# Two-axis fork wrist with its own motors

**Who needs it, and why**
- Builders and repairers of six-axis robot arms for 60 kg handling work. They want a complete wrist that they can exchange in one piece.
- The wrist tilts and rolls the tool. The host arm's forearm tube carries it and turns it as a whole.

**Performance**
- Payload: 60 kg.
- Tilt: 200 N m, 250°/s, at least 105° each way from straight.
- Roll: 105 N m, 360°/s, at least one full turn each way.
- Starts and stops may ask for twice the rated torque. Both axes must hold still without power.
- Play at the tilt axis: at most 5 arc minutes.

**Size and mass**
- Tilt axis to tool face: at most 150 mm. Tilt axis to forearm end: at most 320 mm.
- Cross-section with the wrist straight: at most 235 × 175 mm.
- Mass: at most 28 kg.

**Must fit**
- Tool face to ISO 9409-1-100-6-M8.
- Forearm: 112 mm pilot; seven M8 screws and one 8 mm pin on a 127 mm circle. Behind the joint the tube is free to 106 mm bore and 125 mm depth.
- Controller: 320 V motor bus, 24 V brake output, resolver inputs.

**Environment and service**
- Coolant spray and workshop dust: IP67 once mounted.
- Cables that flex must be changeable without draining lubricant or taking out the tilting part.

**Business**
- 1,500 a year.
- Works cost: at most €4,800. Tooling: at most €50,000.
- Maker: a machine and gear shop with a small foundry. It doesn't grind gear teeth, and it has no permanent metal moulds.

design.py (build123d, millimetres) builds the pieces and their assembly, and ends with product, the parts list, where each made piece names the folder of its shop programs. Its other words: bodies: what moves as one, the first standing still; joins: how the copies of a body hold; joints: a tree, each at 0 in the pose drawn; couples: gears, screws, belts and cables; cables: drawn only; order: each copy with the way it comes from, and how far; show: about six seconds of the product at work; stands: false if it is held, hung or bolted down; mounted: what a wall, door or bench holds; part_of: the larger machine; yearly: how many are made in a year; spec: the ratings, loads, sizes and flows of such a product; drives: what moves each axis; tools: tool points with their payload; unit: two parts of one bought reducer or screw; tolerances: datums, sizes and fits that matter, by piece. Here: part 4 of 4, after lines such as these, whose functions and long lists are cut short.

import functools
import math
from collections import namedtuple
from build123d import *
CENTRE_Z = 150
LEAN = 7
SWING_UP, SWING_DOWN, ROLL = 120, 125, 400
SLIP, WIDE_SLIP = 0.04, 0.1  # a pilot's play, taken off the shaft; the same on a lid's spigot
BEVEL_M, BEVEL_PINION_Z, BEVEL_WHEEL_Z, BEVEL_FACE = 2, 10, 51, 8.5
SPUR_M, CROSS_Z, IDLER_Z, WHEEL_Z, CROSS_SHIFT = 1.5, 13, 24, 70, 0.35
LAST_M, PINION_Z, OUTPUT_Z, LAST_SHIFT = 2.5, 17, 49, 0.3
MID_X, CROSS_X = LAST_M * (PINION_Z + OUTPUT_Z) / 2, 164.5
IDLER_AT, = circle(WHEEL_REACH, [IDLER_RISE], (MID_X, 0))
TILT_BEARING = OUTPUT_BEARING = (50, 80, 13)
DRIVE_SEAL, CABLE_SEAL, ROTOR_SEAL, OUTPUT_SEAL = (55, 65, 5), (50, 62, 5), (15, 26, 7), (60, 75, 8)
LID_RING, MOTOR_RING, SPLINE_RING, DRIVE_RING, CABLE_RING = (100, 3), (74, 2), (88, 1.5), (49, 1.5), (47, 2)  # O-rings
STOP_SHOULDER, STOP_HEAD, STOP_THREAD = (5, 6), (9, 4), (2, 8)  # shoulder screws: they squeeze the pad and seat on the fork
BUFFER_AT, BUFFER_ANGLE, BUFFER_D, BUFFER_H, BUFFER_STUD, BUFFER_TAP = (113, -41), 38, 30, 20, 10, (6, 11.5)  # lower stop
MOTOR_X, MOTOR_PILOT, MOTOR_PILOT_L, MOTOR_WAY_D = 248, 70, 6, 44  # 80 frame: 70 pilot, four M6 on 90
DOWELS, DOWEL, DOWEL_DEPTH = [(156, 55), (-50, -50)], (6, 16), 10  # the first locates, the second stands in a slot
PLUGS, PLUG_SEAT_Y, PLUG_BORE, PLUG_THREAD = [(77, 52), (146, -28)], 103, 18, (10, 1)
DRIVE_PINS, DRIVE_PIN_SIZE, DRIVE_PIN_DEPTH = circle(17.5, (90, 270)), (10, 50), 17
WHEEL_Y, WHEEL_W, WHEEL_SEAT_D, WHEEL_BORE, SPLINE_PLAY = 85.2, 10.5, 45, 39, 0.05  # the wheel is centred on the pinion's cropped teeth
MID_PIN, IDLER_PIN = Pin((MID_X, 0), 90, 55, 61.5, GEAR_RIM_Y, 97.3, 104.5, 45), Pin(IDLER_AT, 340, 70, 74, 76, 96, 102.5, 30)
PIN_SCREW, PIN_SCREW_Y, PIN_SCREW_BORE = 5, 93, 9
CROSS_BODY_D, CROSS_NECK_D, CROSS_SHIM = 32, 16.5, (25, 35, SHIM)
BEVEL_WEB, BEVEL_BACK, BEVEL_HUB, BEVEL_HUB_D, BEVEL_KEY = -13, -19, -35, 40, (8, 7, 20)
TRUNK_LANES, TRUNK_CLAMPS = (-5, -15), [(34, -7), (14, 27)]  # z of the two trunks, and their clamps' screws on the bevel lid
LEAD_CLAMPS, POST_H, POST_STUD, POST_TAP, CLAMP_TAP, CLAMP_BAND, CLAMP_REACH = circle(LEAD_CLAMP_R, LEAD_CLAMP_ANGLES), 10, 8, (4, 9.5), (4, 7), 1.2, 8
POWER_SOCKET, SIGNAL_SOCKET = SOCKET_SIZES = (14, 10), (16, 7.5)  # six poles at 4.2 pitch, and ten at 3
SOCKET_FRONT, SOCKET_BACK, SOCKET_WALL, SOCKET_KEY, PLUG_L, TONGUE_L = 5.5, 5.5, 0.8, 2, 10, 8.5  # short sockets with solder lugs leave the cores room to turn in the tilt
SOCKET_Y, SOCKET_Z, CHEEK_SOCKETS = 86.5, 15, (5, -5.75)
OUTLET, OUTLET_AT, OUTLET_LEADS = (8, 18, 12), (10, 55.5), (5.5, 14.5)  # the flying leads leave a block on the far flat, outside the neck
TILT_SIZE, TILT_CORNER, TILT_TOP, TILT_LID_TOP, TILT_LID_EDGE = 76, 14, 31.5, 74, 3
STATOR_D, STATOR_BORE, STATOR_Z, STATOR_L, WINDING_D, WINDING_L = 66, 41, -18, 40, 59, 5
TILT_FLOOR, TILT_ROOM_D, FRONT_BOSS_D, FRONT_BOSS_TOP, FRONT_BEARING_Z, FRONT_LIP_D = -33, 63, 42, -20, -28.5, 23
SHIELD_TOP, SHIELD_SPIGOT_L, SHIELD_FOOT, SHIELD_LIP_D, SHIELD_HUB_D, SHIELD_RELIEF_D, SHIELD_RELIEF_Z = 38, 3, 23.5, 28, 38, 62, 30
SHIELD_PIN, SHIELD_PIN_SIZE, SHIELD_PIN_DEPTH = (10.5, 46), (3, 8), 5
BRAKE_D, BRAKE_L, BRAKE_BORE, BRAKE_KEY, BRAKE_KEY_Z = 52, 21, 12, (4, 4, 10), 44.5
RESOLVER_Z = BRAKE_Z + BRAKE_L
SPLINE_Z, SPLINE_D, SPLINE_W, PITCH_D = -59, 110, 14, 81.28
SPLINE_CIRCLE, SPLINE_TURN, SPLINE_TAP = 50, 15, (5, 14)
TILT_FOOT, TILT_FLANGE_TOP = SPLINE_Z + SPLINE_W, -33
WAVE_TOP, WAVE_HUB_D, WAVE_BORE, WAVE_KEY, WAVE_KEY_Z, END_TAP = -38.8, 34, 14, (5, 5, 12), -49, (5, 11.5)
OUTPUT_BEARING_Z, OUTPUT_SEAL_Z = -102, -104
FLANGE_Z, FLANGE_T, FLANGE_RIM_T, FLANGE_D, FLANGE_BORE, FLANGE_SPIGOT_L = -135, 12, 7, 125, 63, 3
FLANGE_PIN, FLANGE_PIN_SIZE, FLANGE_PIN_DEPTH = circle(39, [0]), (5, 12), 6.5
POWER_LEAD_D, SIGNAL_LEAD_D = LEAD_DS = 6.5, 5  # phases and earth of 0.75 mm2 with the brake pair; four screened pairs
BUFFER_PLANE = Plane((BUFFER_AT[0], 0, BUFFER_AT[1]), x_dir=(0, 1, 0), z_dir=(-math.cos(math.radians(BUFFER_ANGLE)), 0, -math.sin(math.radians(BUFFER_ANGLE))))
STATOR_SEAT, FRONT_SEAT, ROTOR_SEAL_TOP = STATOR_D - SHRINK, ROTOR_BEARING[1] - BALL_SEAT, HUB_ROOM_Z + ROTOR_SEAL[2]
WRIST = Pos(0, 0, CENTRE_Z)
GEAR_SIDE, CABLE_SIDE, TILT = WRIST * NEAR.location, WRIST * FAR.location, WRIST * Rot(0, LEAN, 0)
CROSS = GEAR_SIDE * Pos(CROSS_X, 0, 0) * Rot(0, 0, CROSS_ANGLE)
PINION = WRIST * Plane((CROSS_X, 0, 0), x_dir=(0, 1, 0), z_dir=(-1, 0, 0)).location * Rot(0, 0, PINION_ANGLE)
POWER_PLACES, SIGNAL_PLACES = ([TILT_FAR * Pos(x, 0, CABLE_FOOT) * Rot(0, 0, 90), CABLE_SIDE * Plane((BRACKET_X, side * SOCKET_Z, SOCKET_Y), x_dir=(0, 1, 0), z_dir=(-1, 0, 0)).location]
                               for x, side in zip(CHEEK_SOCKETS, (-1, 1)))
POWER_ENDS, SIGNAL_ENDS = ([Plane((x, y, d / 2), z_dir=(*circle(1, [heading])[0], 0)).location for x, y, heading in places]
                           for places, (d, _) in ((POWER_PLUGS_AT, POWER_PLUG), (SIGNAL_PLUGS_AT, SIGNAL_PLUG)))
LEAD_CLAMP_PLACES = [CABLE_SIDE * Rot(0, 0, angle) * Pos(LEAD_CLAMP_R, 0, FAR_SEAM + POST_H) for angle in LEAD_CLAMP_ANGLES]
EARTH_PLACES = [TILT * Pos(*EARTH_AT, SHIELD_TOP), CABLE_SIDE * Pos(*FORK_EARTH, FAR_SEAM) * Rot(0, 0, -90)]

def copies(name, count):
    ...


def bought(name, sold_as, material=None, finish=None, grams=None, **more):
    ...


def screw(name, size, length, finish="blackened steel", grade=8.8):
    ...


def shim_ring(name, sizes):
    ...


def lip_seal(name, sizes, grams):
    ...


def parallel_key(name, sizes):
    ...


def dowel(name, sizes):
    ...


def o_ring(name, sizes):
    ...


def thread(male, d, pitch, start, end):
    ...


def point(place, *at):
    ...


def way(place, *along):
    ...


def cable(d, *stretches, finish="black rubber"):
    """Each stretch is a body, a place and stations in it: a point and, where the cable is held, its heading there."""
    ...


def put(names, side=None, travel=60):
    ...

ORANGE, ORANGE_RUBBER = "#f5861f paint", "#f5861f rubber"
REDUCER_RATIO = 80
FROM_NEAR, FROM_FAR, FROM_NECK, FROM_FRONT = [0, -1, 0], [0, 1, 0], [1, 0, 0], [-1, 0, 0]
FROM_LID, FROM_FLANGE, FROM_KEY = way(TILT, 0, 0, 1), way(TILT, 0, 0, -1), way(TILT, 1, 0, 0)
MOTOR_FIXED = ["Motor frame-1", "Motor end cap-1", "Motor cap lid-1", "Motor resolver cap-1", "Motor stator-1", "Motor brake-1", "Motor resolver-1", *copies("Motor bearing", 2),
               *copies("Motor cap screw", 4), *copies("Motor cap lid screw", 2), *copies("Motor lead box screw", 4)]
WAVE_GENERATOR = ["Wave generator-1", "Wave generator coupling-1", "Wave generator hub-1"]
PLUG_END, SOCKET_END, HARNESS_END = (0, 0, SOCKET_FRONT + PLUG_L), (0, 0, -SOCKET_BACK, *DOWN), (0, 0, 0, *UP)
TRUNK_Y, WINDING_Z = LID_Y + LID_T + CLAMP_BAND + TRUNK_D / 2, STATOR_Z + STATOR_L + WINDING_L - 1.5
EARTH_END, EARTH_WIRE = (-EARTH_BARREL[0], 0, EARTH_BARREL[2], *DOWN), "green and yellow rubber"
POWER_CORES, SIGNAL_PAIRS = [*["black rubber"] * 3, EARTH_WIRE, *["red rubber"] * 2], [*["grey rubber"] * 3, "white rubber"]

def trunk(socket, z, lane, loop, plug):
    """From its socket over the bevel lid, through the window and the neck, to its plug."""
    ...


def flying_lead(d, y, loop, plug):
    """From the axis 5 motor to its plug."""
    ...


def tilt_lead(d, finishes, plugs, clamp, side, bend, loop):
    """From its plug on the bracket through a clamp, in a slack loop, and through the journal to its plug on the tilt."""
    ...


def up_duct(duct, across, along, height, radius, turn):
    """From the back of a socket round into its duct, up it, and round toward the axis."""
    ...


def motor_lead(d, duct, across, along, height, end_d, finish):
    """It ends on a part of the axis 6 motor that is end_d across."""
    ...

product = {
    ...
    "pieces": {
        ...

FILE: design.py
        **lip_seal("Drive journal seal", DRIVE_SEAL, 8), **lip_seal("Cable journal seal", CABLE_SEAL, 9), **lip_seal("Rotor seal", ROTOR_SEAL, 5.5), **lip_seal("Output seal", OUTPUT_SEAL, 20),
        **o_ring("Motor O-ring", MOTOR_RING), **o_ring("Bevel lid O-ring", LID_RING), **o_ring("Reducer O-ring", SPLINE_RING),
        **o_ring("Drive journal O-ring", DRIVE_RING), **o_ring("Cable journal O-ring", CABLE_RING),
        **parallel_key("Bevel wheel key", BEVEL_KEY), **parallel_key("Brake key", BRAKE_KEY), **parallel_key("Wave generator key", WAVE_KEY),
        **dowel("Cover dowel", DOWEL), **dowel("Shield dowel", SHIELD_PIN_SIZE), **dowel("Drive dowel", DRIVE_PIN_SIZE), **dowel("Flange dowel", FLANGE_PIN_SIZE),
        **bought("Pinion pin", "slotted spring pin ISO 8752 4 x 24, heavy duty, 11.24 kN", "spring steel", "oiled spring steel"),
        **bought("Flexspline pin", "slotted spring pin ISO 8752 5 x 20, heavy duty, 17.54 kN", "spring steel", "oiled spring steel"),
        **shim_ring("Backlash shim", CROSS_SHIM),
        **bought("End washer", "extra large washer ISO7094 M5, 18 x 2, zinc steel", "steel", "zinc steel"),
        **bought("Copper ring", "flat sealing ring DIN 7603 10 x 14 x 1.5, copper, for M10", "copper", "copper"),
        **bought("Oil plug", "screw plug DIN908 M10x1, steel, hexagon socket 5", "mild steel S235", ORANGE, 7.3, threads=[thread(True, *PLUG_THREAD, (0, 0, -1.5), (0, 0, -8))]),
        **bought("Breather", "membrane vent plug M5, IP67", "PA6", "black plastic", 1, threads=[thread(True, 5, 0.8, (0, 0, 0), (0, 0, -5))]),
        **bought("Buffer", "polyurethane stop buffer 30 x 20, 90 Shore A, stud M6 x 10, thread lock", "polyurethane rubber", "black rubber", 28, threads=[thread(True, 6, 1, (0, 0, 0), (0, 0, -BUFFER_STUD))]),
        **bought("Stop pad screw", "shoulder screw 5 x 6, M4, 12.9, thread lock", "alloy steel 12.9", "zinc steel", 3.4, threads=[thread(True, 4, 0.7, (0, 0, -STOP_THREAD[0]), (0, 0, -STOP_THREAD[1]))]),
        **bought("Power socket", "keyed panel connector socket, short, with solder lugs, 6 poles at 4.2 pitch, 600 V 9 A", "PA6", "white plastic", 3),
        **bought("Power plug", "keyed cable connector plug, 6 poles at 4.2 pitch, 600 V 9 A", "PA6", "white plastic", 3),
        **bought("Signal socket", "keyed panel connector socket, short, with solder lugs, 10 poles at 3 pitch, 250 V 2 A", "PA6", "black plastic", 2.5),
        **bought("Signal plug", "keyed cable connector plug, 10 poles at 3 pitch, 250 V 2 A", "PA6", "black plastic", 2.5),
        **bought("Power lead clamp", "cable clamp, nylon P type, for 6.5 mm, M4", "PA6", "black plastic", 0.8), **bought("Signal lead clamp", "cable clamp, nylon P type, for 5 mm, M4", "PA6", "black plastic", 0.7),
        **bought("Trunk clamp", "cable clamp, nylon P type, for 8 mm, M4", "PA6", "black plastic", 0.9),
        **bought("Clamp post", "hexagon standoff, male-female, M4 x 10, zinc steel", "steel", "zinc steel", 3.4,
                 threads=[thread(True, 4, 0.7, (0, 0, 0), (0, 0, -POST_STUD)), thread(False, 4, 0.7, (0, 0, POST_H), (0, 0, POST_H - CLAMP_TAP[1]))]),
        **bought("Lead bush", "snap-in cable bush for a 7 mm hole, 5.4 bore", "PA6", "white plastic", 0.2), **bought("Earth terminal", "crimp ring terminal, right-angled, 1 mm2, M3", "copper", "tin", 0.4),
        **bought("Harness power plug", "keyed circular connector plug, 6 poles, 630 V 15 A", "PA6", "#dfe0ea plastic", 35),
        **bought("Harness signal plug", "keyed circular connector plug, 12 poles, 60 V 2 A", "PA6", "#dfe0ea plastic", 22),
        **screw("Gear cover screw", 6, 20, ORANGE), **screw("Cable cover screw", 5, 12, ORANGE), **screw("Motor lid screw", 4, 25, ORANGE),
        **screw("Motor screw", 6, 20), **screw("Bevel lid screw", 5, 12), **screw("Bracket screw", 5, 8), **screw("Brake screw", 3, 30),
        **screw("Drive screw", 8, 45, grade=12.9), **screw("Flexspline screw", 6, 25, grade=12.9), **screw("Cable journal screw", 5, 35), **screw("End screw", 5, 12), **screw("Clamp screw", 4, 8),
        **screw("Intermediate pin screw", PIN_SCREW, MID_PIN.screw), **screw("Idler pin screw", PIN_SCREW, IDLER_PIN.screw), **screw("Shield screw", 3, 10), **screw("Socket plate screw", 3, 6),
        **bought("Retainer screw", "ISO10642 M4x12, class 10.9, thread lock", finish="blackened steel"),
        **screw("Reducer screw", 5, 45, "zinc steel", 10.9), **screw("Flange screw", 5, 16, "zinc steel", 10.9), **screw("Earth screw", 3, 8, "zinc steel"),
    },
    "bodies": {
        "fork": ["Fork housing-1"],
        "tilt": ["Tilt housing-1", "Drive journal-1", "Output gear-1", *copies("Drive dowel", 2), *copies("Drive screw", 6), "Drive journal O-ring-1",
                 "Cable journal-1", "Cable journal O-ring-1", "Socket plate-1", *copies("Socket plate screw", 2), "Cable guide-1", *copies("Cable journal screw", 4),
                 "Tilt bearing inner ring-1", "Floating bearing inner ring-1", "Stator-1", *copies("Rotor bearing outer ring", 2), "Rotor spring-1", "Rotor seal-1",
                 "End shield-1", "Shield dowel-1", *copies("Shield screw", 4), "Brake body-1", "Resolver stator-1",
                 *copies("Brake screw", 3), *copies("Lead bush", 2), "Earth terminal-1", "Earth screw-1", "Power socket-1", "Power plug-1", "Signal socket-1", "Signal plug-1",
                 "Motor gasket-1", "Motor lid-1", *copies("Motor lid screw", 4), "Breather-1", "Circular spline-1",
                 *copies("Reducer O-ring", 2), "Output housing-1", *copies("Reducer screw", 12), "Output bearing outer ring-1", "Lock ring-1", "Output seal-1"],
        "flange": ["Output hub-1", "Output bearing inner ring-1", "Clamp plate-1", "Flexspline-1", "Washer ring-1", *copies("Flexspline screw", 8), *copies("Flexspline pin", 2),
                   "Tool flange-1", "Flange dowel-1", *copies("Flange screw", 12)],
        "axis 6 rotor": ["Rotor shaft-1", "Rotor-1", *copies("Rotor bearing inner ring", 2), "Brake disc-1", "Brake key-1", "Resolver rotor-1", *WAVE_GENERATOR, "Wave generator key-1", "End washer-1", "End screw-1"],
        "intermediate shaft": ["Intermediate shaft-1", "Intermediate wheel-1", "Needle cage-1", "Short needle cage-1"],
        "idler": ["Idler-1", "Needle cage-2"],
        "cross shaft": ["Cross shaft-1", "Bevel wheel-1", "Bevel wheel key-1", *copies("Cross bearing cone", 2), *copies("Backlash shim", 2)],
        "axis 5 rotor": ["Motor rotor-1", "Bevel pinion-1", "Pinion pin-1"],
    },
    "joins": [
        *[[name, "Fork housing-1", "press"] for name in ("Tilt bearing outer ring-1", "Drive journal seal-1", "Cable journal seal-1", "Cross bearing cup-1", *copies("Cover dowel", 2))],
        ["Cross bearing cup-2", "Bevel lid-1", "press"],
        ["Pinion pin-1", "Bevel pinion-1", "press"],  # it springs into the motor's shaft too
        *[[name, "Cross shaft-1", "press"] for name in ("Bevel wheel-1", *copies("Cross bearing cone", 2))],
        ["Intermediate wheel-1", "Intermediate shaft-1", "glue"], ["Tilt bearing inner ring-1", "Drive journal-1", "press"],
        *[[name, piece, "press"] for name in copies("Drive dowel", 2) for piece in ("Output gear-1", "Drive journal-1", "Tilt housing-1")],
        ["Floating bearing inner ring-1", "Cable journal-1", "press"], ["Cable guide-1", "Cable journal-1", "snap"],
        # The stator is shrunk in, with the housing at 150 C
        *[[name, "Tilt housing-1", "press"] for name in ("Stator-1", "Rotor bearing outer ring-1", "Rotor seal-1", "Shield dowel-1")],
        *[[name, "Rotor shaft-1", "press"] for name in ("Rotor-1", *copies("Rotor bearing inner ring", 2))], ["Resolver rotor-1", "Rotor shaft-1", "glue"],
        *[[name, "End shield-1", "snap"] for name in copies("Lead bush", 2)],
        ["Output seal-1", "Output housing-1", "press"], ["Flange dowel-1", "Output hub-1", "press"], ["Output bearing inner ring-1", "Output hub-1", "press"],
        *[[name, piece, "press"] for name in copies("Flexspline pin", 2) for piece in ("Flexspline-1", "Clamp plate-1", "Output hub-1")],
        # The connectors' contacts are not drawn
        *[[f"{kind} plug-{k}", f"{kind} socket-{k}", "snap"] for kind in ("Power", "Signal") for k in (1, 2)],
        *[[f"{kind} socket-{k}", panel, "snap"] for kind in ("Power", "Signal") for k, panel in ((1, "Socket plate-1"), (2, "Connector bracket-1"))],
    ],
    "joints": [
        {"name": "axis 5", "type": "hinge", "on": "fork", "moves": "tilt", "at": [0, 0, CENTRE_Z], "axis": [0, 1, 0], "range": [90 - LEAN - SWING_DOWN, 90 - LEAN + SWING_UP]},
        {"name": "axis 6", "type": "hinge", "on": "tilt", "moves": "flange", "at": [0, 0, CENTRE_Z], "axis": FROM_FLANGE, "range": [-ROLL, ROLL]},
        {"name": "axis 6 rotor", "type": "hinge", "on": "tilt", "moves": "axis 6 rotor", "at": [0, 0, CENTRE_Z], "axis": FROM_FLANGE},
        *[{"name": body, "type": "hinge", "on": "fork", "moves": body, "at": point(GEAR_SIDE, *centre, WHEEL_Y), "axis": [0, 1, 0]}
          for body, centre in (("intermediate shaft", MID_PIN.centre), ("idler", IDLER_AT), ("cross shaft", (CROSS_X, 0)))],
        {"name": "axis 5 rotor", "type": "hinge", "on": "fork", "moves": "axis 5 rotor", "at": [MOTOR_X, 0, CENTRE_Z], "axis": [1, 0, 0]},
    ],
    "couples": [
        {"follows": "intermediate shaft", "drive": "axis 5", "ratio": -OUTPUT_Z / PINION_Z, "between": ["Intermediate shaft-1", "Output gear-1"]},
        {"follows": "idler", "drive": "intermediate shaft", "ratio": -WHEEL_Z / IDLER_Z, "between": ["Idler-1", "Intermediate wheel-1"]},
        {"follows": "cross shaft", "drive": "idler", "ratio": -IDLER_Z / CROSS_Z, "between": ["Cross shaft-1", "Idler-1"]},
        {"follows": "axis 5 rotor", "drive": "cross shaft", "ratio": -BEVEL_WHEEL_Z / BEVEL_PINION_Z, "between": ["Bevel pinion-1", "Bevel wheel-1"]},
        {"follows": "axis 6 rotor", "drive": "axis 6", "ratio": -REDUCER_RATIO, "between": ["Wave generator-1", "Flexspline-1"], "unit": True},
    ],
    # Axis 5: 3.2 N m through 79.15 to 1 at 85% gives 215 N m, at 3300 rpm for full speed. Axis 6: 1.8 N m through 80 to 1 at 75% gives 108 N m; full speed needs 4800 rpm, and how much torque is left there isn't known.
    # The controller limits both to twice their rating; the brakes hold 300 and 160 N m at the joints.
    "drives": [
        {"joint": "axis 5", "by": ["Motor stator-1", "Motor rotor-1"], "rated": 200, "peak": 400, "speed": 250, "brake": True},
        {"joint": "axis 6", "by": ["Stator-1", "Rotor-1"], "rated": 105, "peak": 210, "speed": 360, "brake": True},
    ],
    "tools": [{"on": "Tool flange-1", "at": point(TILT, 0, 0, FLANGE_Z), "payload_kg": 60}],
    # Supply rails, all from the controller cabinet, which holds their fuses, through the host arm:
    #   motor bus, 320 V from the two servo drives, 6 A running and 12 A at peak on axis 5, 4.4 and 8.8 A on axis 6; the two-channel stop circuit cuts it
    #   brakes, 24 V, 0.5 A each, from the brake output; it drops with the stop circuit, and both brakes close
    #   resolvers, 7 V, 50 mA each, from the measuring board in the robot's base
    # Each motor has a power cable (three phases and earth of 0.75 mm2, and the brake pair) and a signal cable (three resolver pairs and the thermistor pair), with plugs that don't fit each other.
    # Axis 5: the motor's own flying leads. Axis 6: two trunks to the bracket, two flexing leads from there to the tilt's sockets, then single cores and pairs up the ducts.
    # Earth: the axis 5 motor's own core; one wire from the bracket's power socket to a bare boss in the fork, and one from the tilt's to the end shield, which is screwed to the tilt housing.
    "cables": [
        trunk(POWER_PLACES[1], SOCKET_Z - 3, TRUNK_LANES[0], [(333, 53, -17), (339, 98, -69), (274, 129, -84), (220, 153, -76), (175, 208, -72), (188, 299, -89), (207, 327, -101), (255, 347, -125)], POWER_ENDS[0]),
        trunk(SIGNAL_PLACES[1], -SOCKET_Z, TRUNK_LANES[1], [(331, 51, -26), (342, 90, -82), (263, 114, -97), (196, 139, -85), (161, 234, -94), (206, 341, -88), (243, 373, -103), (296, 373, -124)], SIGNAL_ENDS[0]),
        flying_lead(POWER_LEAD_D, OUTLET_LEADS[0], [(339, 50, -2), (356, 97, -61), (286, 133, -94), (221, 166, -98), (177, 238, -98), (192, 328, -99), (242, 368, -112), (290, 358, -129)], POWER_ENDS[1]),
        flying_lead(SIGNAL_LEAD_D, OUTLET_LEADS[1], [(348, 50, 10), (378, 78, -34), (384, 118, -100), (364, 148, -134)], SIGNAL_ENDS[1]),
        *tilt_lead(POWER_LEAD_D, POWER_CORES, POWER_PLACES, LEAD_CLAMP_PLACES[0], -1, (42.9, 86.5, 17.1),
                   [(-10.5, 86.5, 40.5), (-31, 86, 35), (-50.5, 83.5, -5.5), (-43, 86, -19), (-22.5, 90.5, -26), (-8.5, 90.5, -20.5), (-1, 87, -13), (3, 81, -6.5)]),
        *tilt_lead(SIGNAL_LEAD_D, SIGNAL_PAIRS, SIGNAL_PLACES, LEAD_CLAMP_PLACES[1], 1, (43.2, 86.1, -17.3),
                   [(-0.5, 84, -39), (-25.5, 82, -30.5), (-54, 76, 6), (-36.5, 79.5, 27.5), (-22.5, 86.5, 27), (-15, 88.5, 22), (-6.5, 84, 9.5), (-5, 78, 4.5)]),
        cable(2, ("fork", POWER_PLACES[1], [(-POWER_SOCKET[0] / 2 + 1.5, *SOCKET_END[1:])]), ("fork", WRIST, [(91.5, 89, 26), (99.5, 87, 32.5)]), ("fork", EARTH_PLACES[1], [EARTH_END]), finish=EARTH_WIRE),
        cable(2, ("tilt", TILT, up_duct(0, -1.3, 1, SHIELD_TOP + 20.5, 6.4, 180)), ("tilt", EARTH_PLACES[0], [EARTH_END]), finish=EARTH_WIRE),
        *[motor_lead(2, 0, across, -1.6, WINDING_Z, WINDING_D, "black rubber") for across in (-2.1, 0, 2.1)],
        motor_lead(2.5, 0, 1.1, 0.6, SHIELD_TOP + 12, BRAKE_D, "red rubber"),
        motor_lead(2, 1, 0, -1.9, WINDING_Z, WINDING_D, "white rubber"), motor_lead(3, 1, 0, 0.8, RESOLVER_Z + 1, BRAKE_D, "grey rubber"),
    ],
    # The taper bearings come apart: the cones are pressed onto the cross shaft and the cups into fork and lid, each on the bench, so that no force passes the rollers.
    # The tilt goes into the fork without leads. They are plugged in through the cable arm, and the cable journal is slid over them and their small plugs.
    # No journal is pushed against a seal's lip: the drive journal's seal goes on after it, back first over a fitting sleeve, and the cable journal's seal faces the weather, its back to the dry arm.
    # The leads are taped and clamped with the wrist straight, so that they twist equally both ways.
    # The trunks are fed through the neck and the window by their sockets, before the axis 5 motor goes in. The lock ring is set with thread lock.
    "order": [
        {"group": "rotor", "steps": [
            put("Rotor shaft-1"), put("Rotor-1", FROM_LID, 100),
            put(["Rotor bearing inner ring-1", "Rotor bearing outer ring-1"], FROM_FLANGE)]},
        {"group": "output", "steps": [
            put("Output housing-1"), put(["Output bearing outer ring-1", "Output bearing inner ring-1"], FROM_LID), put("Lock ring-1", FROM_LID), put("Output seal-1", FROM_FLANGE),
            put("Output hub-1", FROM_FLANGE), put("Flange dowel-1", FROM_FLANGE), put("Clamp plate-1", FROM_LID), put("Flexspline-1", FROM_LID),
            put(copies("Flexspline pin", 2), FROM_LID), put("Washer ring-1", FROM_LID),
            put(copies("Flexspline screw", 8), FROM_LID), put("Reducer O-ring-2", FROM_LID), put("Circular spline-1", FROM_LID), put("Reducer O-ring-1", FROM_LID)]},
        {"group": "socket plate", "steps": [put("Socket plate-1"), put(["Power socket-1", "Signal socket-1"], FROM_NEAR)]},
        {"group": "tilt", "steps": [
            put("Tilt housing-1"), put("Rotor seal-1", FROM_FLANGE), put("Stator-1", FROM_LID, 80), put("@rotor", FROM_LID, 110), put("Shield dowel-1", FROM_LID), put("End shield-1", FROM_LID),
            put(copies("Shield screw", 4), FROM_LID), put(["Rotor bearing inner ring-2", "Rotor bearing outer ring-2"], FROM_LID), put("Rotor spring-1", FROM_LID),
            put("Brake key-1", FROM_KEY), put(["Brake body-1", "Brake disc-1"], FROM_LID), put(["Resolver rotor-1", "Resolver stator-1"], FROM_LID), put(copies("Brake screw", 3), FROM_LID),
            put(copies("Lead bush", 2), FROM_LID), put("Earth terminal-1", FROM_LID), put("Earth screw-1", FROM_LID),
            put("@socket plate", FROM_FAR), put(copies("Socket plate screw", 2), FROM_FAR), put("Motor gasket-1", FROM_LID), put("Motor lid-1", FROM_LID), put(copies("Motor lid screw", 4), FROM_LID),
            put("Breather-1", FROM_KEY), {"put": ["Wave generator key-1"], "path": [way(TILT, 6, 0, 0), way(TILT, 0, 0, -40)]}, put(WAVE_GENERATOR, FROM_FLANGE),
            put("End washer-1", FROM_FLANGE), put("End screw-1", FROM_FLANGE), put("@output", FROM_FLANGE), put(copies("Reducer screw", 12), FROM_FLANGE, 80),
            put("Tool flange-1", FROM_FLANGE), put(copies("Flange screw", 12), FROM_FLANGE), put("Drive journal O-ring-1", FROM_NEAR)]},
        {"group": "cable journal", "steps": [
            put("Cable journal-1"), put(["Floating bearing inner ring-1", "Floating bearing outer ring-1"], FROM_NEAR), put("Cable journal O-ring-1", FROM_NEAR), put("Cable guide-1", FROM_FAR)]},
        {"group": "cross shaft", "steps": [
            put("Cross shaft-1"), put("Bevel wheel key-1", way(CROSS, 1, 0, 0)), put("Bevel wheel-1", FROM_FAR), put("Backlash shim-1", FROM_NEAR), put("Backlash shim-2", FROM_FAR),
            put("Cross bearing cone-1", FROM_NEAR), put("Cross bearing cone-2", FROM_FAR)]},
        {"group": "bevel lid", "steps": [put("Bevel lid-1"), put("Cross bearing cup-2", FROM_NEAR), put("Bevel lid O-ring-1", FROM_NEAR)]},
        {"group": "intermediate shaft", "steps": [put("Intermediate shaft-1"), put("Intermediate wheel-1", FROM_NEAR)]},
        {"group": "motor", "steps": [
            put([*MOTOR_FIXED, "Motor rotor-1"]), put("Motor shim-1", FROM_FRONT), put("Bevel pinion-1", FROM_FRONT), put("Pinion pin-1", way(PINION, 1, 0, 0))]},
        {"group": "bracket", "steps": [put("Connector bracket-1"), put(["Power socket-2", "Signal socket-2"], FROM_NECK)]},
        put("Fork housing-1"), put("Cable journal seal-1", FROM_FAR), put(copies("Cover dowel", 2), FROM_NEAR),
        put("Stop pad-1", FROM_FRONT), put(copies("Stop pad screw", 2), FROM_FRONT), put("Buffer-1", list(BUFFER_PLANE.z_dir)),
        put("Cross bearing cup-1", FROM_FAR, 160), put("@cross shaft", FROM_FAR, 180), put("@bevel lid", FROM_FAR), put(copies("Bevel lid screw", 4), FROM_FAR),
        put("@tilt", FROM_FRONT, 180), put("Drive journal-1", FROM_NEAR), put("Drive journal seal-1", FROM_NEAR), put(["Tilt bearing outer ring-1", "Tilt bearing inner ring-1"], FROM_NEAR),
        put("Bearing retainer-1", FROM_NEAR), put(copies("Retainer screw", 8), FROM_NEAR), put("Output gear-1", FROM_NEAR), put(copies("Drive dowel", 2), FROM_NEAR), put(copies("Drive screw", 6), FROM_NEAR),
        put(["Power plug-1", "Signal plug-1"], FROM_FAR), put("@cable journal", FROM_FAR), put(copies("Cable journal screw", 4), FROM_FAR),
        put(["Intermediate pin-1", "Idler pin-1"], FROM_NEAR), put(copies("Needle cage", 2), FROM_NEAR), put("Short needle cage-1", FROM_NEAR), put("@intermediate shaft", FROM_NEAR), put("Idler-1", FROM_NEAR),
        put(["Intermediate pin screw-1", "Idler pin screw-1"], FROM_NEAR), put(copies("Thrust washer", 2), FROM_NEAR),
        put("Gear cover-1", FROM_NEAR), put(copies("Gear cover screw", 9), FROM_NEAR), put(copies("Copper ring", 2), FROM_NEAR), put(copies("Oil plug", 2), FROM_NEAR),
        put("@bracket", FROM_FAR), put(copies("Bracket screw", 2), FROM_FAR), {"put": ["Power plug-2", "Signal plug-2"], "path": [[-TONGUE_L - 2, 0, 0], [0, 30, 0]]},
        put("Motor O-ring-1", FROM_NECK), put("@motor", FROM_NECK, 100), put(copies("Motor screw", 4), FROM_NECK, 180),
        put(copies("Clamp post", 2), FROM_FAR), put(["Power lead clamp-1", "Signal lead clamp-1", *copies("Trunk clamp", 2)], FROM_FAR), put(copies("Clamp screw", 4), FROM_FAR),
        put("Earth terminal-2", FROM_FAR), put("Earth screw-2", FROM_FAR),
        put("Cable cover gasket-1", FROM_FAR), put("Cable cover-1", FROM_FAR), put(copies("Cable cover screw", 8), FROM_FAR), put([*copies("Harness power plug", 2), *copies("Harness signal plug", 2)], [0, 0, 1]),
    ],
    "show": [
        {"move": {"axis 5": 90 - LEAN}, "seconds": 1}, {"move": {"axis 6": 360}, "seconds": 1.2}, {"move": {"axis 5": 190, "axis 6": 0}, "seconds": 1.3},
        {"move": {"axis 5": -35, "axis 6": -270}, "seconds": 1.7}, {"move": {"axis 5": 0, "axis 6": 0}, "seconds": 1},
    ],
    # The circular spline lies within 0.05 of the output's axis and, at worst, 0.08 of the motor shaft's; the wave generator's coupling takes that up.
    "tolerances": {
        "Tilt housing": {"general": "ISO 2768-mK", "datums": [[SPLINE_CIRCLE, 0, TILT_FOOT], [FRONT_SEAT / 2, 0, FRONT_BEARING_Z + 4]],
                         "features": [{"at": [SPLINE_D / 2, 0, TILT_FOOT - 1], "size": [0, 0.04], "position": 0.03}, {"at": [STATOR_SEAT / 2, 0, 0], "size": "H6"}]},
        "End shield": {"general": "ISO 2768-mK", "datums": [[TILT_SIZE / 2 - 2, 0, TILT_TOP]], "features": [{"at": [(STATOR_SEAT - SLIP) / 2, 0, TILT_TOP - 1], "size": "h6"}]},
        "Output housing": {"general": "ISO 2768-mK", "datums": [[SPLINE_CIRCLE, 0, SPLINE_Z], [OUTPUT_BEARING[1] / 2, 0, OUTPUT_BEARING_Z + 4]],
                           "features": [{"at": [SPLINE_D / 2, 0, SPLINE_Z + 1], "size": "H6", "position": 0.03}]},
    },
    # The mass is an estimate for the wrist with its oil and harness.
    # IP67 holds once the forearm tube closes the neck, which is open to the cable room
    "spec": {"grams": 25000, "ip": 67, "mates": [["Tool flange-1", "PCD 100"]],
             "loads": [{"joint": "axis 5", "newton_metres": 200}, {"joint": "axis 6", "newton_metres": 105}]},
}
